The railway police want a wheeled patrol robot for station concourses and covered platforms. It takes over rounds in quiet hours and gives passengers a place to call for help. It drives itself among people and luggage. It watches with a daylight and a thermal camera that look the same way, and it has a touch screen and a call button.

Crowds leave it little room, so it must turn on the spot and also shift sideways without turning. Floors have ramps and thresholds, cleaners splash it, and people lean on it. If it fails, one officer must be able to push it aside. It charges itself at docks that are already installed.

| Need | Target or limit |
|---|---|
| Volume | 60 a year |
| Size, with the cameras in any position | 720 mm wide, 900 long, 1,400 high at most |
| Mass | 100 kg at most |
| Patrol speed | at least 1.4 m/s |
| Room to turn | a circle of 1.2 m |
| Floor | ramps of 1 in 12, thresholds of 20 mm |
| Stop from full speed, also down a ramp | within 1.0 m, before contact |
| Steady sideways push, anywhere up to its top | 250 N without tipping |
| Run on one charge | 8 h at a mean of 170 W, from 48 V |
| Dock | two contacts, 110 mm between centres, 190 mm above the floor |
| Cameras | at least 1.0 m up; endless turning; 30° down to 60° up |
| Obstacle scan at one level | at least 270° free |
| Emergency stop | ISO 13850 |
| Water | splashes from cleaning |
| Cost | €25,000 to make; €30,000 for all tooling together |

## Design

**What the concourse asks**

I budget 75 kg but size for 86 kg, the sum of my pieces. That is 844 N, or 211 N a wheel. The load cases are a 1 in 12 ramp, a 20 mm threshold, a 1 kN kerb blow on one wheel and a 250 N push by a person.

**Sideways without castors**

Two driven wheels with castors turn on the spot but can't shift sideways. Mecanum wheels can, and could stand wider, but their small rollers would meet a 20 mm threshold sideways. So I use four equal wheels, each with its own hub motor and upright steering axis. Steering reaches 90° either way. At 52.8° all axles point at the middle and the robot spins.

The ramp takes 70 N and rolling about 17 N, so 87 N × 0.088 m / 4 = 1.9 N m a wheel. The hub motors give 6 N m rated and 18 peak. At 175 rpm the 176 mm tyres run at 1.6 m/s.

**The push that decides the track**

The half track is 195 mm. Sideways, 844 × 195 / 1,206 = 136 N at the top tips the robot. A 250 N push would need a half track of 357 mm, which puts the tyres outside the permitted width.

Using all 720 mm of width and all 100 kg would give only 981 × 235 / 1,206 = 191 N. I keep the robot at 640 mm for doorways, so the miss remains, and it could fall on someone. Feet at both sides must drop and lock on the floor when it stops or starts to lean; 350 mm out, with ballast to 100 kg, they hold 981 × 350 / 1,253 = 274 N on the level. Their drive, their lock and their room beside the wheels have to be worked out. Their speed, a landing while it still rolls, the hold across a ramp and the risk to toes have to be tested. Within 640 mm the track can't grow. A mudguard's corner sweeps 101 mm round its steering axis and passes the skirt with about 5 mm to spare.

**A corner that steers, springs and comes off whole**

Each fork is 8 mm S355 plate, laser-cut and bent. Its single leg stands on the wheel's inner side, which lets the tyre sit near the skirt. A milled 6061 arm swings on a 16 mm pin and gives about 15 mm of bump and 3 mm of droop. I estimate 180 MPa in the fork under the kerb blow, still to be tested.

The turned C45 kingpin runs in two 6006 bearings, 29 mm between centres. The kerb blow at axle height loads the lower one with 1,000 × 164.5 / 29 = 5.7 kN, under its static rating of about 8.3 kN.

Turning a standing wheel takes about 211 N × 0.8 × 20 mm = 3.4 N m, with an assumed 20 mm friction radius. The actuator's 2.8 N m through 25:75 teeth gives 8 N m.

**A frame with its weight low**

Twelve 25 mm steel tubes are sawn and welded with two laser-cut axle plates. This needs a jig but no dies. The 10.5 kg battery lies between the axles, 131 mm above the floor, and slides out through a side door. Its 380 × 200 × 98 mm case takes 104 cells of 5 Ah, 21 mm across and 70 mm high: 13 rows of 8, at a pitch of 22.5 mm, fill 293 × 180 mm. At 70 g each they weigh 7.3 kg, which leaves 3.2 kg for case and electronics.

**A clear level for the lidar**

On top, a lidar would look over suitcases and get in the cameras' way. In the skirt, it would take two units to see all round. I leave an open bay between chassis and body, with the lidar's window from 428 to 487 mm above the floor.

Four 45 × 20 mm aluminium struts carry the body. Their 58 mm covers hide about 10° each, and the two cable conduits hide some more.

**Large covers on a small tooling sum**

Tooling cost decides the shells. I expect a steel injection mould for the 612 × 794 mm skirt to use up the whole sum. Vacuum-formed ABS needs only male tools, and a router trims the edges.

The process asks for draft, rounded edges and shapes that lift off the tool. The body narrows, widens and narrows again, so it is formed as rim, waist and pyramid and then bonded into one shell.

Sheet-metal parts are laser-cut. Bearing housings and brackets are turned or milled, and the camera housings are sawn from an extruded section. Small free-form covers are sintered in PA12, with no tool at all.

**A head that holds its aim**

A camera housing hangs on each side of a central yoke, keyed to one tilt shaft, so both cameras aim alike and roughly balance. One wide housing for both would stand above the tilt drive, with its whole weight off the axis.

Pan and tilt each have a drive of the same design: a stepper, a single-start worm and a 50-tooth bronze wheel. The lead angle is 3.6°, so it holds without a brake while friction stays above about 0.06.

An estimated 4.2 kg of cameras and housings, 30 mm off balance, needs 1.2 N m; the drive gives 2.5 rated and 4 peak. A clutch slips at 6 N m, before a hand can strip the teeth. The pan bearings stand 39 mm apart. With the cameras at their highest tilt, the upper one sees 250 × 259 / 39 = 1.7 kN under the brief's push, which a 6007, with a static rating of about 10 kN, carries easily.

**Stopping before contact**

Four depth sensors look out and down through the body's floor. Above 0.5 m/s their field reaches 0.85 m from the skirt. The brakes give 273 N. Down the ramp 203 N is left. With 0.16 s of delay, a stop from the motors' full 1.6 m/s would take 0.80 m there, and 0.93 m at 100 kg, which is past the field. So the controller caps the speed at 1.4 m/s, from which the stop takes 0.53 m on the level and 0.64 m down the ramp.

Rubber safety edges are the last resort. Obstacles are muted only below 0.04 m/s, for docking and narrow doors. Two stop buttons in series, the edges and the sensors work a safety relay, which takes the torque off wheels and steering and cuts the current that lifts the brakes. The front button sits above the screen, 878 mm up. The buttons reach only 24 mm behind their panels, because at 38 mm the front one would overlap the top plate by 9 mm as the shell is lowered.

**Bought parts and leads through turning joints**

Motors, bearings, battery, sensors, screen and switches are bought. Each hub motor's lead runs up its kingpin's 14 mm bore and twists there. The endless pan axis has a slip ring. Power and data reach the body through two conduits with a plug at each end, so the body lifts off with no lead cut, once the four strut lights are unplugged too.

**Building and reaching it**

The frame is welded and coated, and four corner modules are bolted under it. Belly pan, deck electrics, skirt, deck cover, lidar and struts follow. The body frame and its shell come next, then the head, built aside. The battery goes in last.

Battery and main fuses are behind the side door; tyres, hub motors and springs are reached from below. The skirt and deck cover come off only after the struts. A steering actuator comes out only after its corner module.

**Check against the brief**

- Size: met. 640 × 816 mm, or 700 wide with the feet down, and 1,206 high, or 1,253 at the worst tilt. The limits are 720, 900 and 1,400 mm.
- Mass: met, at about 86 kg. This is over my own 75 kg budget. Feet and ballast, trimmed on a scale, are to bring it to the full 100 kg. That sixth more takes a wheel to 2.2 N m on the ramp and 3.9 N m to steer, still within its motors.
- Speed: just met, with the cap at 1.4 m/s; the motors could reach 1.6 m/s.
- Turning circle: met. Even with square corners it would be 1,037 mm, of 1,200 allowed. Sideways travel: met, with all four wheels steered to 90°.
- Ramp: met on torque, with 2.2 N m a wheel at 100 kg against 6 rated. Threshold: to be tested for grip. At 100 kg the front axle needs 491 N × 56 mm = 27 N m, shared by its motors and the rear wheels' push.
- Stop: to be tested. From the capped 1.4 m/s the sum gives 0.64 m down the ramp, or 0.74 m at 100 kg, with 191 N left. That is only 0.11 m inside the sensors' field, and only while all four tyres grip; a wet floor may lengthen it, and would then call for tyres with more grip or a longer field.
- Push: missed. 136 N tips it, or 131 N with the cameras at their highest tilt, against 250 N. This is the main weakness. Whether the struts and the body's 2 mm uprights bear 250 N at the top has still to be worked out.
- Run: met. The 40 Ah pack holds 13 × 3.6 V × 40 Ah = 1,872 Wh. The robot goes to its dock at 10%, with an hour in hand, so it runs 1,872 × 0.9 / 170 W = 9.9 h, and still 8 h when the pack has aged to 81%. A 30 Ah pack would give 7.4 h even when new.
- Dock: met on position; the plates are centred 110 mm apart, 190 mm up. Contact is to be tested, because they stand 11 mm behind the face of the rear safety edge. I have to ask the buyer how far the docks' contacts reach; if that is too short, the plates must move outward.
- Cameras: met. 1,141 mm up, and 1,079 at 45° down; the range is 45° down to 90° up, and the slip ring lets them turn endlessly. The brief asks for 1,000 mm, and 30° down to 60° up.
- Scan: about 304° by estimate, to be tested.
- Emergency stop: to be tested against the standard. The stop button on the rear door is out of sight from the front, so a second one is there. Both sit on white panels and still need the yellow background that the standard asks for.
- Splashes: to be tested.
- Pushing it when dead: to be tested. Four brake levers must be thrown, the side feet lifted and the wheels steered into line by hand first.
- Cost: not costed, so neither the €25,000 for a robot nor the €30,000 for all tooling is shown. Both have to be worked out from suppliers' prices at 60 a year before release. Formed shells, laser-cut plate, shared pan and tilt parts and bought drives serve it.

The model that follows has neither the feet nor their ballast yet, and both hold up its release.

design.py (build123d, millimetres) builds the pieces and their assembly, and ends with product, the parts list, where each made piece names the folder of its shop programs. Its other words: bodies: what moves as one, the first standing still; joins: how the copies of a body hold; joints: a tree, each at 0 in the pose drawn; stops: copies that meet at the end of a range; couples: gears, screws, belts and cables; springs: their two ends; cables: drawn only; order: each copy with the way it comes from, and how far; show: about six seconds of the product at work; bends: pressed aside as the other moves; yearly: how many are made in a year; spec: the ratings, loads, sizes and flows of such a product; drives: what moves each axis; tools: tool points with their payload; tolerances: datums, sizes and fits that matter, by piece. Part 1 of 7:

FILE: design.py
"""Wheeled police patrol robot: four steered hub-motor wheels, a lidar bay, a pyramid body and a pan-tilt head."""
from functools import cache
from math import acos, asin, atan, atan2, cos, degrees, pi, radians, sin, sqrt, tan

from build123d import *


# The screen faces -y, and +x is the robot's left. Covers and frame plates are drawn about the robot's own upright axis.
SIDES = (-1, 1)
CORNERS = [(-1, -1), (1, -1), (-1, 1), (1, 1)]
CORNER_NAMES = ["front right", "front left", "rear right", "rear left"]

# Metric threads (ISO 261), clearance holes (ISO 273) and counterbores for ISO 4762 heads
PITCH = {2.5: 0.45, 3: 0.5, 4: 0.7, 5: 0.8, 6: 1, 8: 1.25, 10: 1.5}
CORE = {2.5: 2.05, 3: 2.5, 4: 3.3, 5: 4.2, 6: 5, 8: 6.8, 10: 8.5}
CLEAR = {2.5: 2.9, 3: 3.4, 4: 4.5, 5: 5.5, 6: 6.6, 8: 9, 10: 11}
COUNTERBORE = {3: 6.5, 4: 8, 5: 10, 6: 11, 10: 18}
COUNTERSINK = 2.24  # ISO 10642 head, in diameters
LEAD_IN = 0.5
TIGHT, SLIP = 0.01, 0.04  # a bearing journal is this much over size, a pilot this much under
SLIDING, SPACER_PLAY = 0.015, 0.2  # a journal that its bearings slide on (g6) is this much under size, the bore of their spacer this much over
SEAT, GRIP = 0.02, 0.08  # a bearing seat (N7) or dowel hole is this much under size; a pressed plastic or sintered part this much over
SEAM, TAPE = 0.3, 0.2  # the joint between two shells, and adhesive tape
GASKET_T, GASKET_GAP, FOAM_T, FOAM_GAP = 1, 0.8, 1.5, 1  # rubber and foam gaskets as cut, and as squeezed
FOAM_FREE = FOAM_T / FOAM_GAP  # all foam is squeezed by a third
WASHER_T = 1  # ISO 7093 M4, to spread a screw's load on a formed shell
PANEL_D, PANEL_HOLE, PANEL_NUT_H = 22, 22.5, 5  # M22 x 1.5 panel fittings, IEC 60947-5-1 hole

# Wheels
WHEEL_X, WHEEL_Y = 195, 257
TYRE_D, TYRE_W, RIM_D = 176, 52, 134
AXLE_Z = TYRE_D / 2
STEER = (26, 42, -26, -42)
STEER_RANGE = 93  # to the stops; the controller uses 90

# Swing arm and fork; x runs along the axle, from the tyre to the fork's leg
ARM_X, ARM_W, ARM_PLATE_T, ARM_R, AXLE_BOSS_R = 33, 30, 14, 14, 25
ARM_RAKE = 40
PIVOT_Y, PIVOT_Z, PIVOT_D = 75, 122, 16
ARM_TOP = PIVOT_Z + ARM_R
BUSH_D, BUSH_L, BUSH_FLANGE_D, BUSH_FLANGE_T = 18, 12, 24, 1
MOTOR_PILOT_D, MOTOR_PCD = 20, 34
MOTOR_COLLAR_D, MOTOR_SOCKET_D, MOTOR_SOCKET_X, MOTOR_PLUG_GRIP = 48, 15, 56, 8  # an M15 socket in the end of the axle
MOTOR_PLUG_D, MOTOR_LEAD_X, MOTOR_PLUG_REACH = 18, 63, 20  # the lead's angled plug
LEVER_X, LEVER_T, LEVER_W, LEVER_L, LEVER_THROW, LEVER_STOP_R, LEVER_STOP_D = 28, 3, 10, 90, 20, 33, 4  # the brake's hand release, just under the skirt's edge
DISC_SPRING, DISC_SPRING_GAP = (16.3, 31.5, 0.8, 1.85), 1.4  # DIN 2093 C 31.5: bore, outside, thickness, free height; its 560 N on the bushes damp the arm with 1.2 N m
DROOP, BUMP = 2.5, 11  # degrees of the arm
STOP_PIN_Y, STOP_PIN_D, STOP_PIN_L = 40, 8, 20
FORK_T, FORK_R, CROWN_Z, CROWN_R, CROWN_Y = 8, 16, 200, 31, 46
MOTOR_LEAD_D, CLIP_AT, CLIP_T = 6, (-10, -38), 2
GUARD_W, GUARD_T, GUARD_R, GUARD_Y, GUARD_KNEE, GUARD_Z = 58, 1, 2, 72, (96, 170), 142
LEG_X = ARM_X + ARM_W + BUSH_FLANGE_T
LEG_Y0, LEG_Y1, LEG_Z, LEG_SHOULDER_Z = 30, 90, 90, 172
SPRING_D, SPRING_WIRE, SPRING_COILS, SPRING_FREE = 24, 4, 7.5, 68  # 43 N/mm
SPRING_X, SPOT_FACE_D, SPOT_FACE_H = 44, SPRING_D + 2, 3  # the spring's upper seat is spot-faced out of the fork's bend, level with the crown
SPRING_L = CROWN_Z - ARM_TOP
BUFFER_D, BUFFER_TIP_D, SEAT_H, BUFFER_H = 15, 10, 8, 46  # the buffer takes the last 4 mm of the bump

# Steering
STEER_BEARING = (30, 55, 13)  # 6006
KINGPIN_Z = CROWN_Z + FORK_T
KINGPIN_FLANGE_D, KINGPIN_FLANGE_T, KINGPIN_PILOT_D, KINGPIN_BORE, KINGPIN_PCD = 58, 7, 25, 14, 46
KINGPIN_COLLAR_D, HOUSING_BORE = 36, 50
HOUSING_Z, HOUSING_D, HOUSING_PILOT_D, HOUSING_PCD, PILOT_H = 217, 78, 60, 69, 3
GEAR_M, GEAR_TEETH, PINION_TEETH, GEAR_W, GEAR_HUB_H, BACKLASH = 1.5, 75, 25, 10, 8, 0.1
GEAR_CENTRES = GEAR_M * (GEAR_TEETH + PINION_TEETH) / 2
GEAR_RATIO = GEAR_TEETH / PINION_TEETH
GEAR_PCD, GEAR_SOCKET, GEAR_WINDOW_D, GEAR_WINDOW_PCD = 22, 4, 25, 72
STEER_STOP_R, STEER_PIN_D, STEER_PIN_L, STEER_STOP_D = 46, 6, 16, 8.5  # a pin under the gear meets the heads of two M5 screws
DOWEL_D, DOWEL_L, CLAMP_GAP = 4, 16, 0.3  # the kingpin ends short of the gear, whose hub clamps the inner rings and their spacer
PINION_W, PINION_HUB_D, PINION_H, PINION_BORE, KEY_W, KEYWAY_TO = 12, 24, 22, 12, 4, 7.8  # DIN 6885 key 4 x 4
SERVO_D, SERVO_H, SERVO_PILOT_D, SERVO_PCD = 70, 44, 40, 58
GEAR_GUARD_R, PINION_GUARD_R, GEAR_GUARD_H, GEAR_GUARD_WALL, GEAR_GUARD_DRAFT = 63, 36, 30, 1.2, 5  # inside sizes of the hood that keeps the leads off the teeth
GEAR_GUARD_BRIM, BRIM_T = [(70, 58, 16), (-5, 70, 60), (-40, 70, 60), (-118, 42, 20)], 1.5  # half of its outline, which passes the strut post
GEAR_GUARD_HOLE = 18  # over the kingpin

# Frame
TUBE, TUBE_WALL, TUBE_R, VENT_D = 25, 1.5, 3, 4
FRAME_Z, PLATE_T = 256, 4
DECK_Z = FRAME_Z + PLATE_T
RAIL_X, INNER_CROSS_Y, OUTER_CROSS_Y, SILL_Y = 257.5, 187, 337, 122
RAIL_L, CROSS_L, SILL_L = 2 * OUTER_CROSS_Y + TUBE, 2 * RAIL_X - TUBE, 2 * RAIL_X + TUBE
BELLY_Z, BELLY_T, BELLY_R, WHEEL_WELL_R = 130, 2, 2, 120
BELLY_EDGE_Z = 106
HANGER_L = FRAME_Z - BELLY_Z - 2 * TUBE
AXLE_PLATE_EAR, AXLE_WINDOW = (208, 356), (120, 120)  # the plate ends on the middle of its cross tubes, but for an ear under each strut post
AXLE_PLATE_X = WHEEL_X + GEAR_GUARD_R + 3  # it shuts the gear guards from below, and leaves the rails a land for the weld
RIVET_NUT_D, RIVET_NUT_L = 9, 14
DECK_X, DECK_Y, DECK_SCREW_Y, BELLY_SCREW_X = 270, 170, 90, (-235, -75, 75, 235)
BATTERY, BATTERY_PLAY, SLIDE, SLIDE_AT = (380, 200, 98), 1, (480, 20, 1), (50, 82)  # it slides out to the left, through the side door
BATTERY_Z, CHOCK_W, CHOCK_FOOT, CHOCK_H, CHOCK_T, CHOCK_SCREW = BELLY_Z + SLIDE[2], 120, 34, 24, 3, (21, 40)
STAY, STAY_L, STAY_T, STAY_R, STAY_HOLE_IN = (44, 32), 134, 2, 6, 13  # an angle from the frame down into each corner of the skirt
STRAP_X, STRAP_W, STRAP_T, STRAP_R = 110, 30, 2, 2
PAD, PAD_GAP, PAD_Y = (26, 40), 4, 75
STRAP_TOP = BATTERY_Z + BATTERY[2] + PAD_GAP
BOARD_T, BOARD_RISE = 1.6, 8
IO_BOARD, IO_BOARD_HOLES = (100, 80), (46, 36)
STEPPER_BOARD, STEPPER_BOARD_HOLES = (64, 54), (28, 23)
GEAR_GUARD_TOP, LOOM_Z, LOOM_W = DECK_Z + GEAR_GUARD_H + GEAR_GUARD_WALL, 299, 20  # leads are tied down on the guards at this height
LOOM_X, LOOM_TIE_Y, LOOM_TURN, LOOM_LEADS = WHEEL_X + 25, WHEEL_Y - 30, 40, (-7.5, -2.5, 2.5, 7.5)  # the deck sockets are turned outward, so that their looms pass the rear kingpins
LAMP_LEAD_X = WHEEL_X + 60  # the lamps' leads rise outside the guards

# Skirt
SKIRT_Z, SKIRT_TOP, SKIRT_WALL = 105, 323, 3.8
SKIRT_X, SKIRT_Y, SKIRT_CORNER_Y, CREASE_X = 306, 397, 359, 114
SKIRT_DRAFT = 1.5  # upright walls lean for the forming tool
SKIRT_CORNER_R, CREASE_R, EDGE_R = 18, 30, 5
SKIRT_EDGE_R, RIB_EDGE_R = 10, 7  # larger, for the hot sheet to flow over
BOW = atan((SKIRT_Y - SKIRT_CORNER_Y) / (SKIRT_X - CREASE_X))
RAMP_Y, RAMP, CREST_R, RAMP_FOOT_R = 255, 7.5, 1000, 100
HATCH_X, HATCH_Y, HATCH_CORNER = 204, 282, 292
LAMP_Z, LAMP_H, LAMP_T, LAMP_Y, LAMP_TIP_X = 257, 24, 6, 273, 166
EDGE_H, EDGE_T, LEAD_HOLE = 15, 11, 9  # a JST XH plug passes the hole
EDGE_LEAD_X, EDGE_LEAD_Y = 288, 144  # a side edge's lead rises beside the belly pan, clear of the steered fork
SIDE_DOOR, SIDE_DOOR_Z, SIDE_DOOR_OPENING = (264, 202), 222, (224, 186)  # to the battery and the fuses, on the left
INSERT_D, INSERT_L = 5, 3.5  # M4
SWITCH_BODY, SWITCH_PLATE, SWITCH_SCREWS, SWITCH_SHAFT, SWITCH_SHAFT_HOLE = (64, 50, 50), (48, 48, 3), 36, (6, 9), 12  # a 63 A isolator, fitted from behind
BLOCK_X, BLOCK_Y, BLOCK_Z, BLOCK_H, BLOCK_T, BLOCK_TAB_H, BLOCK_TAB_T = 256, 318, 102, 21, 14, 20, 4

# Deck cover and lidar
COVER_X, COVER_Y, COVER_CORNER, COVER_WALL, SEAL_T, SEAL_W = 250, 305, 325, 3.3, 3, 12
MOUND_D, MOUND_TOP, MOUND_Z, MOUND_SLOPE, MOUND_RISER = 140, 398, 388, 0.3, 73
RIB_PLAN = [(40, 26), (215, 60), (278, 30)]  # radius, half width
RIB_TOP, RIB_KNEE, RIB_DRAFT = 371, 190, 10
COVER_SCREW_X, COVER_SCREW_Y, COVER_SCREW_D = 226, 188, 30
LIDAR_PLATE_Z, LIDAR_PLATE, LIDAR_POST_AT, COVER_POST_HOLE, LIDAR_LEAD_HOLE = 400, 102, 42, 12, 16  # the lead's round plug passes the hole
LIDAR_D, LIDAR_H, LIDAR_WINDOW = 92, 93, (24, 83)

# Struts
DIAGONAL = 34  # from the long axis
FOOT_R, KNEE_R, KNEE_Z, LEAN = 406, 372, 400, 32.5
STRUT_W, STRUT_T, STRUT_SCREW_IN, STRUT_SCREW_SIDE = 45, 20, 3.5, 14.5
POST_D, POST_NECK_D, SPACER_D, SPACER_H = 28, 20, 46, 10
FOOT_Z = SKIRT_TOP + SPACER_H
FOOT_H, FOOT_T, FOOT_BACK, FOOT_FRONT, FOOT_HEEL_R, FOOT_COVE_D = KNEE_Z - FOOT_Z, 15, -46, -24, 12, 18
FOOT_COVE_X = FOOT_FRONT + 4
FOOT_BOLT_SINK, FOOT_SCREW_SINK, CAP_H = 4, 22, 10
SLEEVE_W, SLEEVE_FRONT, SLEEVE_BACK, SLEEVE_TIP, SLEEVE_EDGE, CHANNEL_W = 58, 18, 10, 8, 4, STRUT_W + 0.6
STRIPE_W, STRIPE_T, STRIP_W, STRIP_T = 30, 3, 12, 2.5
CONDUIT_D, CONDUIT_BORE, GLAND_R = 21, 16, 344
BULKHEAD_D, BULKHEAD_L, BULKHEAD_BACK, GLAND_GRIP = 28, 20, 12, 9  # each conduit ends in two plugs, which screw on to M22 bulkhead sockets

# Body; tiers are (z, half width, half length, corner chamfer)
FLOOR_Z = 549
FLOOR_TOP = FLOOR_Z + PLATE_T
STRUT_RISE = FLOOR_Z - KNEE_Z
STRUT_L = STRUT_RISE / cos(radians(LEAN))
STRUT_TOP_R = KNEE_R - STRUT_RISE * tan(radians(LEAN))
FLOOR_X, FLOOR_Y, FLOOR_CHAMFER = 198, 256, 20
RIM_WALL, WAIST_WALL, PYRAMID_WALL, BAND_WALL, CAP_WALL = 3.3, 3.5, 3.5, 2.4, 3.3
RIM_POST_X, RIM_POST_Y, RIM_POST_H = 134, 178, 90
WAIST_Z = FLOOR_TOP + RIM_POST_H + RIM_WALL
RIM_TIERS = [(FLOOR_Z, 204, 262, 22), (607, 202, 260, 22), (627, 154, 198, 10), (WAIST_Z, 153, 197, 10)]
WAIST_TIERS = [(WAIST_Z, 154, 198, 10), (673, 169, 226, 8)]
PYRAMID_TIERS = [(673, 169, 226, 8), (910, 121, 120, 8)]
BAND_TIERS = [(910, 122, 121, 8), (955, 112, 101, 8)]
CAP_TIERS = [(955, 112, 101, 8), (963, 109, 98, 8), (980, 88, 80, 8)]
CAP_TOP, HEM_BOND = CAP_TIERS[-1][0], 0.18
BAND_EDGE = BAND_TIERS[1][0] - SEAM
BAND_LEDGE, BAND_LAP = [(946, 113, 104, 8), (BAND_EDGE, 111, 100, 8)], [(BAND_EDGE, 108.2, 97.2, 6), (959, 106.5, 95.5, 6)]  # a lip that reaches up inside the cap
BAND_LAP_BORE = [(946, 112, 103, 7), (954, 105.5, 94.5, 6), (959, 104.5, 93.5, 6)]
WAIST_OPENING = (250, 300)
TOP_PLATE_TOP = PYRAMID_TIERS[1][0] - PYRAMID_WALL
TOP_PLATE_Z, TOP_PLATE_X, TOP_PLATE_HOLE = TOP_PLATE_TOP - PLATE_T, 104, 80
UPRIGHT_X, UPRIGHT_T, UPRIGHT_R, UPRIGHT_FLANGE, UPRIGHT_FOOT_Y = 86, 2, 2, 30, 175
UPRIGHT_KNEE, UPRIGHT_HEAD = (107, 635), (75, 876)  # y and z at the ends of its leaning edges
BRACE_L, BRACE_FLANGE, BRACE_GAP, BRACE_WINDOW = 228, 26, 2.5, (126, 76)  # it keeps the uprights from swaying sideways
DOOR, DOOR_T, DOOR_Z, DOOR_OPENING, DOOR_NUT_D, DOOR_NUT_L = (222, 162), 2, 765, (180, 120), 6, 10  # for service, at the rear
PYRAMID_OPENING, BAND_NOTCH, BAND_NOTCH_TOP, BAND_UPSTAND = (156, 140), 46, 949, (2, 6)
PILLAR_X, PILLAR_Y, PILLAR_D, PILLAR_NECK_D = 66, 58, 14, 10
GRILLE, GRILLE_T, SPEAKER_Y, FAN_Y = (130, 190), 3, -35, 55
DROP_CASE, DROP_WINDOW, DROP_HOLE_X, DROP_LENS_H = (70, 40, 22), (46, 28), 29, 14  # the drop sensors look out and down through the floor
SCREEN, SCREEN_GLASS, SCREEN_Z, SCREEN_LIP = (238, 162, 19), (204, 128), 778, (4, 0.4)  # a lip stands round the bezel
SHIELD_TOP_X, SHIELD_TIP_X, SHIELD_TIP_Z, SHIELD_WALL = 74, 30, 862, 2.5
SHIELD_LEDGE, SHIELD_TIP_Y, BUTTON_X, BUTTON_D = (-130, 946), -150, 29, 16
SIDE_CAMERA_Z, BROW_Z, BROW_T, VISOR, VISOR_Z = 867, 892, 3, (68, 38, 2), 581
LENS_X, LENS_D, PROJECTOR_D, LENS_ROOM = 21, 16, 12, 4  # the depth camera's lenses and infrared projector, behind windows so much wider
MICROPHONE_X, MICROPHONE_Z = (-50, -17, 17, 50), 971

# Head base and pan axis
FLANGE_Z, FLANGE, FLANGE_T, FLANGE_PILOT_D = CAP_TOP + FOAM_GAP, (168, 152), 8, 70
CONE_Z, CONE_H, CONE_D, CONE_TOP_D, CONE_PCD = FLANGE_Z + FLANGE_T, 58, 150, 108, 110
CONE_POCKET_D, CONE_POCKET_H, SCALLOP_D = 22, 34, 44
CONE_BOSS_W, CONE_BOSS_Y, CONE_BOSS_Z = 44, 74, (1004, 1036)
NECK_Z, NECK_D, NECK_PILOT_D, NECK_PLAY, NECK_PCD, NECK_RECESS, NECK_FLOOR = 1049, 108, 76, 0.15, 92, 2, 6
PAN_BEARING, PAN_SEAL = (35, 62, 14), (45, 62, 7)  # 6007 and DIN 3760
PAN_BEARING_Z, LOCKNUT_H = (987, 1026), 9  # the locknut stands clear of the cone, for a hook spanner
PAN_SPACER_D, CONE_BORE = 42, 56
SHAFT_D, PAN_BORE, TILT_BORE = 20, 10, 12
KEY, KEY_SEAT, KEY_ROOM, KEY_PLAY = (14, 5, 3), 1.9, 1.2, 0.2  # DIN 6885-3 A, the low form for hollow shafts: its depths in shaft and hub, and its end play

# Worm drive of pan and tilt, about its wheel: x to the worm, y to the motor, z to the hub
WORM_M, WORM_D, WORM_L, WHEEL_TEETH, WHEEL_W = 1, 16, 20, 50, 8
WORM_X = (WORM_D + WORM_M * WHEEL_TEETH) / 2
WORM_BACKLASH = 0.05  # all off the wheel: 0.11 degrees at the cameras
MESH_PIN_D, MESH_PIN_L, MESH_PIN_Y = 4, 10, 12  # two pins in the head flange, that the pan bracket is pushed against; foil between them opens the mesh
SHIM, SHIM_T = (44, 54), 0.5  # under the tilt bracket; picked from 0.3 to 0.7 in steps of 0.05, until the worm runs free with its backlash
WORM_LEAD_ANGLE = degrees(atan(WORM_M / WORM_D))
WORM_NECK_D, WORM_BEARING, WORM_SCREW_Y = 13, (5, 16, 5), 19  # 625
WHEEL_HUB_D, WHEEL_HUB_Z, WHEEL_KEY_Z, WHEEL_SCREW_Z, DIMPLE, DIMPLE_D = 30, 21, 6, 16.5, 1, 4.2  # keys carry the torque; the set screws hold the hubs endwise
CLUTCH_D, CLUTCH_W, WHEEL_BORE, WHEEL_BOSS_D = 28, 8, 30, 38  # the wheel runs on a pilot of the hub; a tolerance ring beside it carries the torque
CIRCLIP, CIRCLIP_GROOVE = (35, 1.5), (26.6, 1.6)  # DIN 471 28 x 1.5
CODE_RING, READER_GAP = (44, 7, 11), 0.6  # diameter, from z, to z
RETAINER, RETAINER_T, RETAINER_SLOT = (19, 34), 3, 14
BRACKET_W, BRACKET_BACK, BRACKET_BASE, WORM_SHOULDER_D, ACCESS_D = 44, 62, 53, 12, 7
BEARING_WALL, MOTOR_WALL = (-27, -19, 22), (24, 28, 12)  # from y, to y, reaching in to x
STEPPER, STEPPER_L, STEPPER_PILOT, STEPPER_SCREWS = 42, 34, 22, 31  # NEMA 17
PAN_WHEEL_Z = FLANGE_Z - BRACKET_W / 2

# Head, about the point where pan and tilt meet
TILT_Z, TILT_RANGE = 1141, 92  # to the stops; the controller uses 45 down and 90 up
TILT_PIN_R, TILT_PIN_D, TILT_PIN_L, TILT_PIN_IN, TILT_SLOT_W, TILT_SLOT_H = 24, 5, 16, 7, 6, 5  # a pin in each hub runs in an arc in its barrel
YOKE_X, YOKE_Y, YOKE_BOTTOM, YOKE_SHOULDER, YOKE_TOP, YOKE_WALL, YOKE_CEILING = 60, 50, -71, 53, 65, 9, 45
FACE_Y, FACE_W, FACE_H, FACE_Z, FACE_WALL, FACE_GRIP, FACE_EDGE_R = 74, 78, 84, -7, 2.5, 4, 4
FACE_LAND = 1  # a cover's slopes end on a square land at its rim, not in a feather edge
BARREL_D, BARREL_X, BARREL_PILOT_D, BARREL_PILOT_H, BARREL_PCD, BARREL_SINK = 100, 79, 56, 6, 80, 7
YOKE_LEAD_D, TILT_LEAD_D, TILT_LEAD_X = 12, 9, 38
TILT_BEARING, TILT_SEAL = (20, 42, 12), (25, 35, 7)  # 6004 and DIN 3760
TILT_GROOVE = (19, 1.3)  # for a circlip behind each bearing, through which the barrel's shoulder holds the shaft endwise
TILT_CLIP_T, TILT_CLIP_BACK, TILT_CLIP_END, TILT_CLIP_LUG, TILT_CLIP_EYE, TILT_CLIP_GAP = 1.2, 2.6, 1.3, 4, 2, 2  # DIN 471 20 x 1.2, which tapers from its back to its lugs
POD_X, POD_W, POD_H, POD_L, POD_R, POD_WALL = 130, 98, 106, 156, 14, 3
POD_SCREW_X, POD_SCREW_Z, POD_BOSS_R, POD_RIB_W, POD_RIB_H, POD_RIB_IN = 39, 43, 7, 10, 4, 3
END_T = 9
HOOD_T, HOOD_R, HOOD_L, HOOD_INNER_X, HOOD_LOW_Z, HOOD_SCREW_Y = 1.5, 16, 190, -46, -34, 54
HUB_D, HUB_T, HUB_PCD, HUB_KEY_ANGLE = 58, 12, 38, -90
HUB_X = POD_X - POD_W / 2 + POD_WALL
DAY_GLASS_D, THERMAL_GLASS_D, GLASS_T, GLASS_LEDGE = 57, 52, 3, 4
WIPER_AT, WIPER_SWEEP, PHOTOCELL_AT = (18, -40), 85, (-21, 38)
TRAY_W, TRAY_L, TRAY_T, TRAY_Z = 25, 112, 10, -28  # a solid bar, so that the zoom camera stays still

UP = (Align.CENTER, Align.CENTER, Align.MIN)
DOWN = (Align.CENTER, Align.CENTER, Align.MAX)
FLIP = Rot(180, 0, 0)


# ---- Places. A hole or screw is a Location whose z points out of the work.

def facing(point, way, across=None):
    return Location(Plane(point, x_dir=across, z_dir=way))


def circle_of(count, pcd, z=0, start=45):
    return [Pos(pcd / 2 * cos(a), pcd / 2 * sin(a), z) for a in (radians(start + 360 * k / count) for k in range(count))]


def four(x, y, z=0):
    return [Pos(sx * x, sy * y, z) for sx, sy in CORNERS]


def on(frames, places):
    """Each of the places in each of the frames."""
    frames, places = (v if isinstance(v, list) else [v] for v in (frames, places))
    return [frame * place for frame in frames for place in places]


def raised(places, height):
    return on(places, Pos(0, 0, height))


def behind(places, thickness):
    """The same holes, seen from the far side of a wall."""
    return on(places, Pos(0, 0, -thickness) * FLIP)


def skirt_inset(z):
    return (z - SKIRT_Z) * tan(radians(SKIRT_DRAFT))


def skirt_side(sx, y, z):
    return facing((sx * (SKIRT_X - skirt_inset(z)), y, z), (sx, 0, tan(radians(SKIRT_DRAFT))), (0, 1, 0))


def skirt_end(sy, x, z):
    bow = BOW * (abs(x) > CREASE_X)
    y = SKIRT_Y - (abs(x) - CREASE_X) * tan(bow) - skirt_inset(z) / cos(bow)
    way = Vector(sin(bow) * (1 if x > 0 else -1), sy * cos(bow), tan(radians(SKIRT_DRAFT)))
    return facing((x, sy * y, z), way, Vector(0, 0, 1).cross(way))


def tier_face(tiers, sx, sy, along, z):
    """A place on a side (sx) or an end (sy) of a tiered shell; its x is level and its y runs uphill."""
    low, high = next((a, b) for a, b in zip(tiers, tiers[1:]) if z <= b[0])
    k = 1 if sx else 2
    lean = (low[k] - high[k]) / (high[0] - low[0])
    out, way = low[k] - (z - low[0]) * lean, Vector(sx, sy, lean)
    return facing((sx * out, along, z) if sx else (along, sy * out, z), way, Vector(0, 0, 1).cross(way))


def mirrored(place):
    plane = Plane(place)
    return facing(*((v.X, -v.Y, v.Z) for v in (plane.origin, plane.z_dir, plane.x_dir)))


def in_modules(places):
    """The places in all four corner modules."""
    return [module * (place if hand > 0 else mirrored(place)) for module, hand in zip(MODULES, HANDS) for place in on(Pos(), places)]


# Corner modules: STATIONS are fast to the frame, KINGPINS and MODULES are steered.
# The fork's leg and the arm are on the inner side of each wheel, so that the tyres stand as near to the skirt as they can steer
# Two are mirrored, so that the front arms lead and the rear ones trail: drive and brake forces then cancel the body's pitch, and don't roll it.
HANDS = [sx * sy for sx, sy in CORNERS]
STATIONS = [Location((sx * WHEEL_X, sy * WHEEL_Y, 0), (0, 0, 0 if sx > 0 else 180)) for sx, sy in CORNERS]
KINGPINS = [station * Rot(0, 0, angle) for station, angle in zip(STATIONS, STEER)]
MODULES = on(KINGPINS, Rot(0, 0, 180))
SERVOS = on(STATIONS, Pos(-GEAR_CENTRES, 0, FRAME_Z))
PINIONS = [servo * Rot(0, 0, -GEAR_RATIO * angle) for servo, angle in zip(SERVOS, STEER)]
AXLE = facing((0, 0, AXLE_Z), (1, 0, 0), (0, 1, 0))
PIVOT = facing((0, PIVOT_Y, PIVOT_Z), (1, 0, 0), (0, 1, 0))
DROOP_PIN, BUMP_PIN = (facing((LEG_X + FORK_T, STOP_PIN_Y, PIVOT_Z + s * ((ARM_R + STOP_PIN_D / 2) / cos(a) + (PIVOT_Y - STOP_PIN_Y) * tan(a))), (1, 0, 0))
                       for s, a in zip(SIDES, (radians(DROOP), radians(BUMP))))
GUARD_SCREWS = [Pos(CLIP_AT[0], s * CLIP_AT[1], CROWN_Z) * FLIP for s in SIDES]
LEAD_CLIP = GUARD_SCREWS[1] * Pos(0, 0, GUARD_T)
MOTOR_SCREWS = on(AXLE, circle_of(4, MOTOR_PCD, ARM_X + ARM_PLATE_T))
MOTOR_PLUG_END = facing((-MOTOR_PLUG_REACH, 0, MOTOR_LEAD_X - MOTOR_SOCKET_X), (-1, 0, 0))
LEVER_STOP_ANGLE = degrees(asin((LEVER_W + LEVER_STOP_D) / 2 / LEVER_STOP_R))
LEVER_STOPS = [Rot(0, 0, angle) * Pos(-LEVER_STOP_R, 0, LEVER_X + LEVER_T) for angle in (-LEVER_STOP_ANGLE, LEVER_THROW + LEVER_STOP_ANGLE)]
SPRING_SEAT, BUFFER_SEAT = Pos(SPRING_X, 0, ARM_TOP), Pos(SPRING_X, 0, CROWN_Z) * FLIP
KINGPIN_SCREWS = on(circle_of(4, KINGPIN_PCD), FLIP)
GEAR_Z = FRAME_Z + PILOT_H
KINGPIN_H = GEAR_Z + GEAR_SOCKET - CLAMP_GAP - KINGPIN_Z
GEAR_SCREWS, GEAR_DOWELS = circle_of(4, GEAR_PCD), circle_of(2, GEAR_PCD, 0, 0)
GEAR_H = GEAR_HUB_H + GEAR_W
GEAR_WINDOWS, STEER_PIN = circle_of(6, GEAR_WINDOW_PCD, GEAR_H, 30), Pos(STEER_STOP_R, 0, GEAR_H)
STEER_STOP_ANGLE = STEER_RANGE + 2 * degrees(asin((STEER_PIN_D + STEER_STOP_D) / 4 / STEER_STOP_R))
STEER_STOPS = [Rot(0, 0, s * STEER_STOP_ANGLE) * Pos(STEER_STOP_R, 0, DECK_Z) for s in SIDES]
HOUSING_SCREWS = circle_of(4, HOUSING_PCD)
SERVO_SCREWS = circle_of(4, SERVO_PCD)
PINION_RISE = PILOT_H + GEAR_HUB_H - (PINION_W - GEAR_W) / 2
PINION_SCREW = facing((0, PINION_HUB_D / 2, (PINION_W + PINION_H) / 2), (0, 1, 0))
GEAR_GUARD_SCREWS = [Pos(x, s * y, BRIM_T) for x, y in ((47, 55), (-GEAR_CENTRES, 49)) for s in SIDES]
GEAR_GUARD_LEAD = Pos(0, 0, GEAR_GUARD_H + GEAR_GUARD_WALL)

# Frame; tubes lie along their own x
RAIL_HOLES = [Pos(s * DECK_SCREW_Y, 0, TUBE / 2) for s in SIDES]
SILL_TOP_HOLES = [Pos(s * STRAP_X, 0, TUBE / 2) for s in SIDES]
SILL_PAN_HOLES = [Pos(x, 0, -TUBE / 2) * FLIP for x in BELLY_SCREW_X]
SILL_HOLES = SILL_TOP_HOLES + SILL_PAN_HOLES
VENT = Pos(0, 0, -TUBE / 2) * FLIP
RAILS = [Location((s * RAIL_X, 0, FRAME_Z - TUBE / 2), (0, 0, 90)) for s in SIDES]
CROSS_TUBES = [Pos(0, s * y, FRAME_Z - TUBE / 2) for y in (INNER_CROSS_Y, OUTER_CROSS_Y) for s in SIDES]
SILLS = [Pos(0, s * SILL_Y, BELLY_Z + TUBE / 2) for s in SIDES]
HANGERS = [Location((sx * RAIL_X, sy * SILL_Y, (FRAME_Z + BELLY_Z) / 2), (0, sx * 90, 0)) for sx, sy in CORNERS]
ENDS = [Rot(0, 0, 180), Rot(0, 0, 0)]
DECK_SCREWS = raised(on(RAILS, RAIL_HOLES), PLATE_T)
BELLY_SCREWS = raised(on(SILLS, SILL_PAN_HOLES), BELLY_T)
CHOCKS = on(ENDS, Pos(BATTERY[0] / 2, 0, BELLY_Z))
CHOCK_HOLES = [Pos(CHOCK_SCREW[0], s * CHOCK_SCREW[1]) for s in SIDES]
STRAPS = [Pos(s * STRAP_X, 0, 0) for s in SIDES]
STRAP_SCREWS = raised(on(SILLS, SILL_TOP_HOLES), STRAP_T)

# Deck plate: each unit's place, and the places of its screws
DRIVERS, DRIVER_EARS = on(ENDS, Pos(0, 115, DECK_Z)), four(70, 30)
CONVERTERS, CONVERTER_EARS = [Pos(-196, s * 110, DECK_Z) for s in SIDES], [Pos(0, s * 44) for s in SIDES]
BUS_BAR, FUSE = Pos(223, -34, DECK_Z), Pos(226, 91, DECK_Z)  # their fuses face the side door
CONTACTORS, PRECHARGE, SAFETY_RELAY = [Pos(112, y, DECK_Z) for y in (39, -47)], Location((124, 118, DECK_Z), (0, 0, 90)), Pos(-170, 0, DECK_Z)
FUSE_BLOCK, CHARGE_GUARD = (Pos(-103, s * 110, DECK_Z) for s in SIDES)
LIDAR_BOX, BONDING_STUD = Pos(-70, 0, DECK_Z), Location((196, 42, DECK_Z), (0, 0, -90))
DECK_CLIP = Location((136, 152, DECK_Z), (0, 0, 90))  # for the lead from the main switch
BUS_EARS, FUSE_EARS, SHORT_EARS = ([Pos(0, s * y) for s in SIDES] for y in (65, 37, 31))
EAR_T = 4
UNIT_SCREWS = (on(DRIVERS, DRIVER_EARS) + on([*CONVERTERS, FUSE_BLOCK, CHARGE_GUARD, SAFETY_RELAY], CONVERTER_EARS) + on(BUS_BAR, BUS_EARS) + on(FUSE, FUSE_EARS)
               + on([*CONTACTORS, PRECHARGE, LIDAR_BOX], SHORT_EARS))
DECK_BOARD_AT = Pos(134, -126, DECK_Z)
DECK_BOARD_POSTS = on(DECK_BOARD_AT, four(*IO_BOARD_HOLES))
LIDAR_POSTS = four(LIDAR_POST_AT, LIDAR_POST_AT)
DECK_GROMMET, GROMMET_HOLE = Pos(192, 146, DECK_Z), 30

# Skirt
DIAGONALS = [Rot(0, 0, degrees(atan2(sy * cos(radians(DIAGONAL)), sx * sin(radians(DIAGONAL))))) for sx, sy in CORNERS]
FEET = on(DIAGONALS, Pos(FOOT_R, 0, 0))
DECK_GLANDS = [Pos(place.position) for place in on(DIAGONALS[2:], Pos(GLAND_R, 0, SKIRT_TOP))]
DECK_SOCKETS = [gland * Location((0, 0, -SKIRT_WALL), (0, 0, s * LOOM_TURN)) for s, gland in zip(SIDES, DECK_GLANDS)]
DECK_OUTLET = facing((0, -20, LOOM_Z - SKIRT_TOP + SKIRT_WALL), (0, -1, 0), (1, 0, 0))  # where a deck socket's leads leave
SKIRT_SCREW_Z = SKIRT_Z + EDGE_H / 2 + 1
SKIRT_SCREWS = [skirt_side(sx, sy * 100, SKIRT_SCREW_Z) for sx, sy in CORNERS] + [skirt_end(sy, sx * 35, SKIRT_SCREW_Z) for sx, sy in CORNERS]
BLOCK_SCREW_Z = BLOCK_Z + BLOCK_H + BLOCK_TAB_H / 2
BLOCK_SCREWS = [p for sx, sy in CORNERS for p in (skirt_side(sx, sy * (BLOCK_Y + 11), BLOCK_SCREW_Z), skirt_end(sy, sx * (BLOCK_X + 12), BLOCK_SCREW_Z))]
STAY_FACE_Y = OUTER_CROSS_Y + TUBE / 2
STAY_BOLTS, BLOCK_BOLTS = BLOCK_SCREWS[::2], BLOCK_SCREWS[1::2]
LAMP_HOLES = [skirt_side(sx, sy * (LAMP_Y + 14), LAMP_Z + LAMP_H / 2) for sx, sy in CORNERS]
EDGE_HOLES = [skirt_side(s, EDGE_LEAD_Y, SKIRT_SCREW_Z) for s in SIDES] + [skirt_end(s, 90, SKIRT_SCREW_Z) for s in SIDES]
CORNER_EDGE_HOLES, EDGE_END_HOLES = ([skirt_end(sy, sx * x, SKIRT_SCREW_Z) for sx, sy in CORNERS] for x in (BLOCK_X + 18, BLOCK_X - 10))
SIDE_DOOR_AT, SIDE_DOOR_HOLES = skirt_side(1, 0, SIDE_DOOR_Z), four(122, 75)
SIDE_DOOR_CUT = SIDE_DOOR_AT * Rot(2 * SKIRT_DRAFT, 0, 0)  # square to the other wall, on which the skirt lies for it
MAIN_SWITCH, CHARGE_SOCKET = skirt_side(1, 172, 290), skirt_end(1, -60, 288)
SWITCH_HOLES = four(SWITCH_SCREWS / 2, SWITCH_SCREWS / 2)
CHARGE_PLATES, CHARGE_PLATE_HOLES = [skirt_end(1, s * 55, 190) for s in SIDES], [Pos(s * 28, 0) for s in SIDES]
CHARGE_LUGS = behind(on(CHARGE_PLATES, CHARGE_PLATE_HOLES)[::3], SKIRT_WALL + WASHER_T)
SKIRT_FITTINGS = DECK_GLANDS + [CHARGE_SOCKET]
COVER_SCREWS = [facing((sx * COVER_SCREW_X, sy * COVER_SCREW_Y, SKIRT_TOP + (RAMP_Y - COVER_SCREW_Y) * tan(radians(RAMP))), (0, sy * tan(radians(RAMP)), 1)) for sx, sy in CORNERS]
LIDAR_SCREWS = on(circle_of(3, 64, 0, 60), FLIP)
LIDAR_LEAD = Pos(82, 0, MOUND_TOP)

# Struts; a strut's own z runs up its middle and its x points outward
STRUTS = on(DIAGONALS, Location((KNEE_R, 0, KNEE_Z), (0, -LEAN, 0)))
FOOT_SCREWS = [Pos(KNEE_R - STRUT_SCREW_IN - FOOT_R, s * STRUT_SCREW_SIDE) * FLIP for s in SIDES]
STRUT_LOW_HOLES = [Rot(0, LEAN, 0) * Pos(-STRUT_SCREW_IN, s * STRUT_SCREW_SIDE) * FLIP for s in SIDES]
STRUT_TOP_HOLES = [Location((0, 0, STRUT_L), (0, LEAN, 0)) * Pos(STRUT_SCREW_IN, s * STRUT_SCREW_SIDE) for s in SIDES]
SLEEVE_SCREWS = [facing((STRUT_T / 2, 0, z), (1, 0, 0)) for z in (50, 120)]
STRUT_SCREWS = raised(on(STRUTS, STRUT_TOP_HOLES), PLATE_T)
STRUT_LEADS = on(DIAGONALS, Pos(STRUT_TOP_R + 16, 0, FLOOR_TOP))

# Body
FLOOR_GLANDS = [Pos(s * 52, 158, FLOOR_Z) * FLIP for s in SIDES]
FLOOR_SOCKETS = raised(FLOOR_GLANDS, -PLATE_T)
AIR_SENSOR = Pos(0, -212, FLOOR_Z) * FLIP
RIM_POSTS = four(RIM_POST_X, RIM_POST_Y)
UPRIGHT_SCREWS = on([p for y in (55, 160) for p in four(UPRIGHT_X + 17, y, FLOOR_Z)], FLIP)
BRACE_AT = facing((0, -(UPRIGHT_KNEE[0] + UPRIGHT_HEAD[0]) / 2, (UPRIGHT_KNEE[1] + UPRIGHT_HEAD[1]) / 2), (0, UPRIGHT_KNEE[1] - UPRIGHT_HEAD[1], UPRIGHT_KNEE[0] - UPRIGHT_HEAD[0]), (1, 0, 0))
BRACE_HOLES = [facing((s * (UPRIGHT_X + 2 * UPRIGHT_T), y, -11), (s, 0, 0)) for s in SIDES for y in (-100, 0, 100)]
SPEAKER, FAN = Pos(0, SPEAKER_Y, FLOOR_TOP), Pos(0, FAN_Y, FLOOR_TOP)
SPEAKER_HOLES, FAN_HOLES = circle_of(4, 104), four(25, 25)
GRILLE_SCREWS = behind(on(SPEAKER, SPEAKER_HOLES) + on(FAN, FAN_HOLES), PLATE_T + GRILLE_T)
DEPTH_CAMERA, AMPLIFIER, TERMINALS = Pos(0, -242, FLOOR_TOP), Pos(160, 0, FLOOR_TOP), Pos(-155, 120, FLOOR_TOP)
IMU = Pos(0, -140, FLOOR_TOP)
DROP_SENSORS = on(ENDS, [Pos(-80, 228, FLOOR_TOP), Location((170, 110, FLOOR_TOP), (0, 0, -90))])  # front, right, rear, left; each looks along its own y
DROP_HOLES = [Pos(s * DROP_HOLE_X, 0) for s in SIDES]
FOOT_HOLES = [Pos(s * 22, 0) for s in SIDES]
FLOOR_UNIT_SCREWS = behind(on([DEPTH_CAMERA, AMPLIFIER, TERMINALS, IMU], FOOT_HOLES) + on(DROP_SENSORS, DROP_HOLES), PLATE_T)
UPRIGHT_FACE = facing((UPRIGHT_X + UPRIGHT_T, 0, 0), (1, 0, 0), (0, 1, 0))
COMPUTER_AT, COMPUTER_HOLES = UPRIGHT_FACE * Pos(0, 700), four(50, 50)  # VESA 100
UPRIGHT_BOARD_AT = facing((UPRIGHT_X, 0, 845), (-1, 0, 0), (0, -1, 0))  # inside, in reach of the door: the pan board on the left upright, an I/O board on the right one
PAN_BOARD_POSTS, BODY_BOARD_POSTS = (on(UPRIGHT_BOARD_AT, four(*holes)) for holes in (STEPPER_BOARD_HOLES, IO_BOARD_HOLES))
PILLARS = four(PILLAR_X, PILLAR_Y)
BAND_SCREWS = four(92, 82)
SCREEN_AT, SCREEN_HOLES = tier_face(PYRAMID_TIERS, 0, -1, 0, SCREEN_Z), four(37.5, 37.5)  # VESA 75
CAMERAS = [tier_face(PYRAMID_TIERS, sx, sy, 0, SIDE_CAMERA_Z) for sx, sy in ((-1, 0), (1, 0), (0, 1))]
FRONT_STOP, STOP_DEPTH = tier_face(PYRAMID_TIERS, 0, -1, 85, 878), 24  # above the screen; so short that it passes the top plate when the shell is lowered
BROWS = [tier_face(PYRAMID_TIERS, s, 0, 0, BROW_Z) for s in SIDES]
DOOR_AT, DOOR_HOLES = tier_face(PYRAMID_TIERS, 0, 1, 0, DOOR_Z), four(100, 70)
DOOR_FACE, STOP_BUTTON, RESET_BUTTON = DOOR_AT * Pos(0, 0, FOAM_GAP + DOOR_T), Pos(0, 30), Pos(0, -25)
SHIELD_SCREWS = [tier_face(PYRAMID_TIERS, 0, -1, s * 20, 888) for s in SIDES]
VISOR_AT = tier_face(RIM_TIERS, 0, -1, 0, VISOR_Z)
VISOR_HOLES = on(VISOR_AT, [Pos(s * LENS_X, 0) for s in SIDES])
MICROPHONE_HOLES = [tier_face(CAP_TIERS, 0, -1, x, MICROPHONE_Z) for x in MICROPHONE_X]
SHIELD_ROOT = (-BAND_TIERS[1][2], BAND_TIERS[1][0])
LEDGE_WAY = (0, SHIELD_LEDGE[1] - SHIELD_ROOT[1], SHIELD_ROOT[0] - SHIELD_LEDGE[0])
BUTTONS = [facing((s * BUTTON_X, (SHIELD_ROOT[0] + SHIELD_LEDGE[0]) / 2, (SHIELD_ROOT[1] + SHIELD_LEDGE[1]) / 2), LEDGE_WAY, (1, 0, 0)) for s in SIDES]

# Head
HEAD = Pos(0, 0, TILT_Z)
PAN_DRIVE, TILT_DRIVE = Location((0, 0, PAN_WHEEL_Z), (0, 180, 0)), HEAD * Rot(0, 90, 0)
DRIVES = [PAN_DRIVE, TILT_DRIVE]
WORM = facing((WORM_X, 0, 0), (0, 1, 0), (0, 0, 1))  # its set screw is on its own x
WORM_SCREW = facing((WORM_NECK_D / 2, 0, WORM_SCREW_Y), (1, 0, 0))
WHEEL_SCREW = facing((0, -WHEEL_HUB_D / 2, WHEEL_SCREW_Z), (0, -1, 0))
WHEEL_DIMPLE = WHEEL_SCREW * Pos(0, 0, (SHAFT_D - WHEEL_HUB_D) / 2)
WHEEL_KEY = facing((SHAFT_D / 2 - KEY_SEAT, 0, WHEEL_KEY_Z), (1, 0, 0), (0, 0, 1))
STEPPER_HOLES = on(WORM, four(STEPPER_SCREWS / 2, STEPPER_SCREWS / 2, MOTOR_WALL[1]))
BRACKET_CROSS_HOLES = [Pos((BRACKET_BASE + BRACKET_BACK) / 2, s * 12, BRACKET_W / 2) for s in SIDES]
BRACKET_BASE_HOLES = [facing((BRACKET_BACK, 0, s * 12), (1, 0, 0)) for s in SIDES]
READER_HOLES = [facing((BEARING_WALL[2], (BEARING_WALL[0] + BEARING_WALL[1]) / 2, z), (-1, 0, 0)) for z in (10, 17)]
RETAINER_AT, RETAINER_HOLES = WORM * Location((0, 0, BEARING_WALL[1]), (0, 0, 90)), [Pos(0, s * 12.5) for s in SIDES]

RETAINER_SCREWS = behind(on(RETAINER_AT, RETAINER_HOLES), BEARING_WALL[1] - BEARING_WALL[0])
SLIP_RING_HOLES = circle_of(3, 35, 0, 60)
CONE_SCREWS = on(circle_of(4, CONE_PCD), FLIP)
CONE_POCKETS = on(circle_of(4, 96, 0, 0), FLIP)
NECK_SCREWS = on(circle_of(4, NECK_PCD), FLIP)
YOKE_LEAD_HOLES = [Pos(s * 30, 0, YOKE_BOTTOM) * FLIP for s in SIDES]
FACE_SCREWS = [facing((0, -YOKE_Y, z), (0, -1, 0)) for z in (YOKE_CEILING + 5, YOKE_BOTTOM + YOKE_WALL / 2)]
TILT_BOARD_AT = facing((0, FACE_WALL + BOARD_RISE - FACE_Y, FACE_Z), (0, 1, 0), (-1, 0, 0))
TILT_BOARD_POSTS = on(TILT_BOARD_AT, four(*STEPPER_BOARD_HOLES))
OUTWARD = facing((0, 0, 0), (1, 0, 0), (0, 1, 0))  # lays a turned piece along +x
TILT_SIDES = on(HEAD, ENDS)
BARREL_SCREWS = circle_of(4, BARREL_PCD)
HUB_SCREWS = on(circle_of(4, HUB_PCD), FLIP)
HUB_SET_SCREW = facing((HUB_D / 2, 0, HUB_T / 2), (1, 0, 0))
TILT_PIN = Pos(0, -TILT_PIN_R) * FLIP
TILT_SHAFT_L = 2 * (HUB_X + HUB_T)
TILT_DIMPLES = [Rot(0, 90, 0) * WHEEL_DIMPLE] + on(ENDS, facing((HUB_X + HUB_T / 2, SHAFT_D / 2, 0), (0, 1, 0)))
TILT_KEYS = [Pos(x, 0, KEY_SEAT - SHAFT_D / 2) * FLIP for x in (-(BARREL_X + TILT_SHAFT_L / 2) / 2, WHEEL_KEY_Z, (BARREL_X + TILT_SHAFT_L / 2) / 2)]  # in line, so that both cameras aim alike
TILT_LEAD_HOLES = [facing((s * TILT_LEAD_X, -SHAFT_D / 2, 0), (0, -1, 0)) for s in SIDES]
TILT_GROOVES = on(ENDS, Pos(YOKE_X - BARREL_PILOT_H - TILT_GROOVE[1] / 2, 0, 0) * OUTWARD)
PODS = on(TILT_SIDES, Pos(POD_X, 0, 0))  # daylight camera, then thermal; a pod's own x points outward
POD_END = facing((0, -POD_L / 2, 0), (0, -1, 0), (1, 0, 0))
POD_FRONTS = [HEAD * Pos(s * POD_X, 0, 0) * POD_END for s in SIDES]
POD_REARS = [HEAD * Pos(s * POD_X, 0, 0) * Rot(0, 0, 180) * POD_END for s in SIDES]
POD_SCREWS = four(POD_SCREW_X, POD_SCREW_Z)
POD_HUB = Pos(-POD_W / 2, 0, 0) * OUTWARD
HOOD_SCREWS = [p for s in SIDES for p in (Pos(0, s * HOOD_SCREW_Y, POD_H / 2 + POD_RIB_H), facing((POD_W / 2 + POD_RIB_H, s * HOOD_SCREW_Y, 0), (1, 0, 0)))]
TRAY_SCREWS = [Pos(s * 7, TRAY_Z - TRAY_T / 2) for s in SIDES]
TRAY_CAMERA_HOLES = [Pos(0, TRAY_Z - TRAY_T, -z) * Rot(90, 0, 0) for z in (68, 100)]


def side_sockets(size, sx, sy, spots, kind, z=15):
    """Sockets in a row on one side of a unit that stands on z = 0."""
    return [(facing((sx * size[0] / 2 or spot, sy * size[1] / 2 or spot, z), (sx, sy, 0), (sy, sx, 0)), kind) for spot in spots]


def top_sockets(size, xs, ys, kind):
    return [(Pos(x, y, size[2]), kind) for y in ys for x in xs]


# Electrical units, and their keyed sockets with the plugs in them (width, height, length)
POWER, LARGE, SMALL = (20, 16, 20), (16, 14, 16), (12, 9, 12)  # Powerpole 75 or XT90; RJ45, USB or 8-way Mini-Fit; 2-way Mini-Fit, SMA or signal plug
ROUND = (13, 24)  # a slim round plug (diameter, length), which passes the kingpin's bore and the lidar's hole
PACK_POLE, PLUG_H = (16, 18, 48), 7  # one pole of an SB50; JST XH and PH on the boards
DRIVER, CONVERTER, BUS_BLOCK, FUSE_CASE, RELAY_CASE = (120, 92, 32), (74, 70, 32), (46, 112, 30), (40, 56, 30), (150, 70, 26)
CONTACTOR_CASE, PRECHARGE_CASE, GUARD_CASE, TERMINAL_CASE = (56, 44, 40), (30, 44, 22), (40, 70, 22), (70, 70, 20)
COMPUTER, ROUTER, AMPLIFIER_CASE, STEREO_CASE, BEACON, IMU_CASE = (150, 130, 52), (130, 120, 32), (60, 90, 30), (80, 22, 44), (12, 124, 26), (56, 30, 14)
DRIVER_SOCKETS = (side_sockets(DRIVER, 0, 1, (-47, 47), ROUND) + side_sockets(DRIVER, 0, 1, (-22, 22), LARGE) + side_sockets(DRIVER, 0, -1, [0], POWER)  # hub motors, steering servos, 48 V
                  + side_sockets(DRIVER, 0, -1, (-24, 24), SMALL, 8) + side_sockets(DRIVER, 0, -1, (-24, 24), SMALL, 20))  # CAN in and out; STO with the brakes' 24 V, and encoders
CONVERTER_SOCKETS = side_sockets(CONVERTER, 1, 0, (-16, 16), SMALL)
BUS_SOCKETS = side_sockets(BUS_BLOCK, -1, 0, (42, -42, -14, 14), POWER, 20) + top_sockets(BUS_BLOCK, [-10], (46, 26), POWER) + top_sockets(BUS_BLOCK, [-10], range(4, -45, -16), SMALL)
CONTACTOR_SOCKETS = top_sockets(CONTACTOR_CASE, (15, -15), [-12], POWER) + top_sockets(CONTACTOR_CASE, [15], [13], POWER) + top_sockets(CONTACTOR_CASE, [-15], [13], SMALL)
FUSE_SOCKETS = side_sockets(FUSE_CASE, -1, 0, (-14, 14), POWER, 20) + top_sockets(FUSE_CASE, [-10], [0], SMALL)
PRECHARGE_SOCKETS = top_sockets(PRECHARGE_CASE, [0], [-13], POWER) + top_sockets(PRECHARGE_CASE, [0], (3, 16), SMALL)
GUARD_SOCKETS, FUSE_BLOCK_SOCKETS = (top_sockets(GUARD_CASE, (-10, 10), ys, SMALL) for ys in ((-24, 0, 24), (-27, -9, 9, 27)))
RELAY_SOCKETS = top_sockets(RELAY_CASE, range(-36, 61, 24), (-27, -9, 9, 27), SMALL)
LIDAR_BOX_SOCKETS = top_sockets(PRECHARGE_CASE, [0], [-10], ROUND) + top_sockets(PRECHARGE_CASE, [0], [10], LARGE)
SWITCH_SOCKETS = [(Pos(0, s * 14, -SWITCH_BODY[2]) * FLIP, POWER) for s in SIDES]  # M6 studs, with the lugs under their boots
BATTERY_SOCKETS = ([(facing((BATTERY[0] / 2 + PACK_POLE[0] / 2, 30, z), (0, 1, 0), (1, 0, 0)), PACK_POLE) for z in (64, 64 + PACK_POLE[1])]  # it is pulled toward the rear, from the side door
                   + side_sockets(BATTERY, 1, 0, [-40], SMALL, 73))
TERMINAL_SOCKETS = top_sockets(TERMINAL_CASE, (-22, 0, 22), (-22, 0, 22), SMALL)
COMPUTER_SOCKETS = [socket for end in SIDES for z in (12, 35) for socket in side_sockets(COMPUTER, 0, end, (-40, 0, 40), LARGE, z)]
ROUTER_SOCKETS = side_sockets(ROUTER, 0, -1, (-48, 48), SMALL, 20) + side_sockets(ROUTER, 0, -1, (-16, 16), LARGE, 20) + side_sockets(ROUTER, 0, 1, (-36, 0, 36), LARGE, 20)
AMPLIFIER_SOCKETS = side_sockets(AMPLIFIER_CASE, 0, -1, (-18, 0, 18), SMALL)
STEREO_SOCKETS, IMU_SOCKETS = side_sockets(STEREO_CASE, -1, 0, [0], LARGE, 22), top_sockets(IMU_CASE, [0], [0], SMALL)
DROP_SOCKETS = top_sockets(DROP_CASE, (-15, 15), [-10], SMALL)
DAY_BLOCK, THERMAL_BLOCK = (50, 44, 124, 44), (46, 54, 114, 40)  # width, back and front from the rear plate, lens
DAY_SOCKETS, THERMAL_SOCKETS = ([(Pos(0, y, -block[1]), SMALL) for y in ys] for block, ys in ((DAY_BLOCK, [0]), (THERMAL_BLOCK, (0, -16))))
IO_OUTPUTS, IO_INPUTS = [Pos(x, 30) for x in range(-30, 31, 10)], [Pos(x, -30) for x in range(-30, 31, 20)]
IO_SUPPLY, IO_CAN = ([Location((x, s * 10, 0), (0, 0, 90)) for s in SIDES] for x in (-40, 40))
STEPPER_PLUGS = [Pos(-15, 20), Pos(0, 20), Pos(15, 20), Pos(0, -20)]  # supply and CAN in and out, motor, encoder


# ---- Features that many pieces share

def drill(places, d, depth, above=0):
    with Locations(*raised(places, above)):
        Cylinder(d / 2, depth + above, align=DOWN, mode=Mode.SUBTRACT)


def pierce(places, d, wall):
    drill(places, d, wall + 1, above=1)


def tap(places, m, depth):
    """Blind tapped holes; the core hole runs three pitches further."""
    drill(places, m, depth)
    drill(places, CORE[m], depth + 3 * PITCH[m])


def counterbore(places, m, sink, depth):
    drill(places, CLEAR[m], depth)
    drill(places, COUNTERBORE[m], sink)


def countersink(places, m, depth):
    drill(places, CLEAR[m], depth)
    with Locations(*places):
        Cone(m / 2, COUNTERSINK * m / 2, (COUNTERSINK - 1) * m / 2, align=DOWN, mode=Mode.SUBTRACT)


def key_outline(length=KEY[0]):
    with BuildSketch() as outline:
        SlotOverall(length, KEY[1])
    return outline.sketch


def key_seats(places):
    for place in places:
        extrude(place * key_outline(KEY[0] + KEY_PLAY), amount=KEY[2], mode=Mode.SUBTRACT)
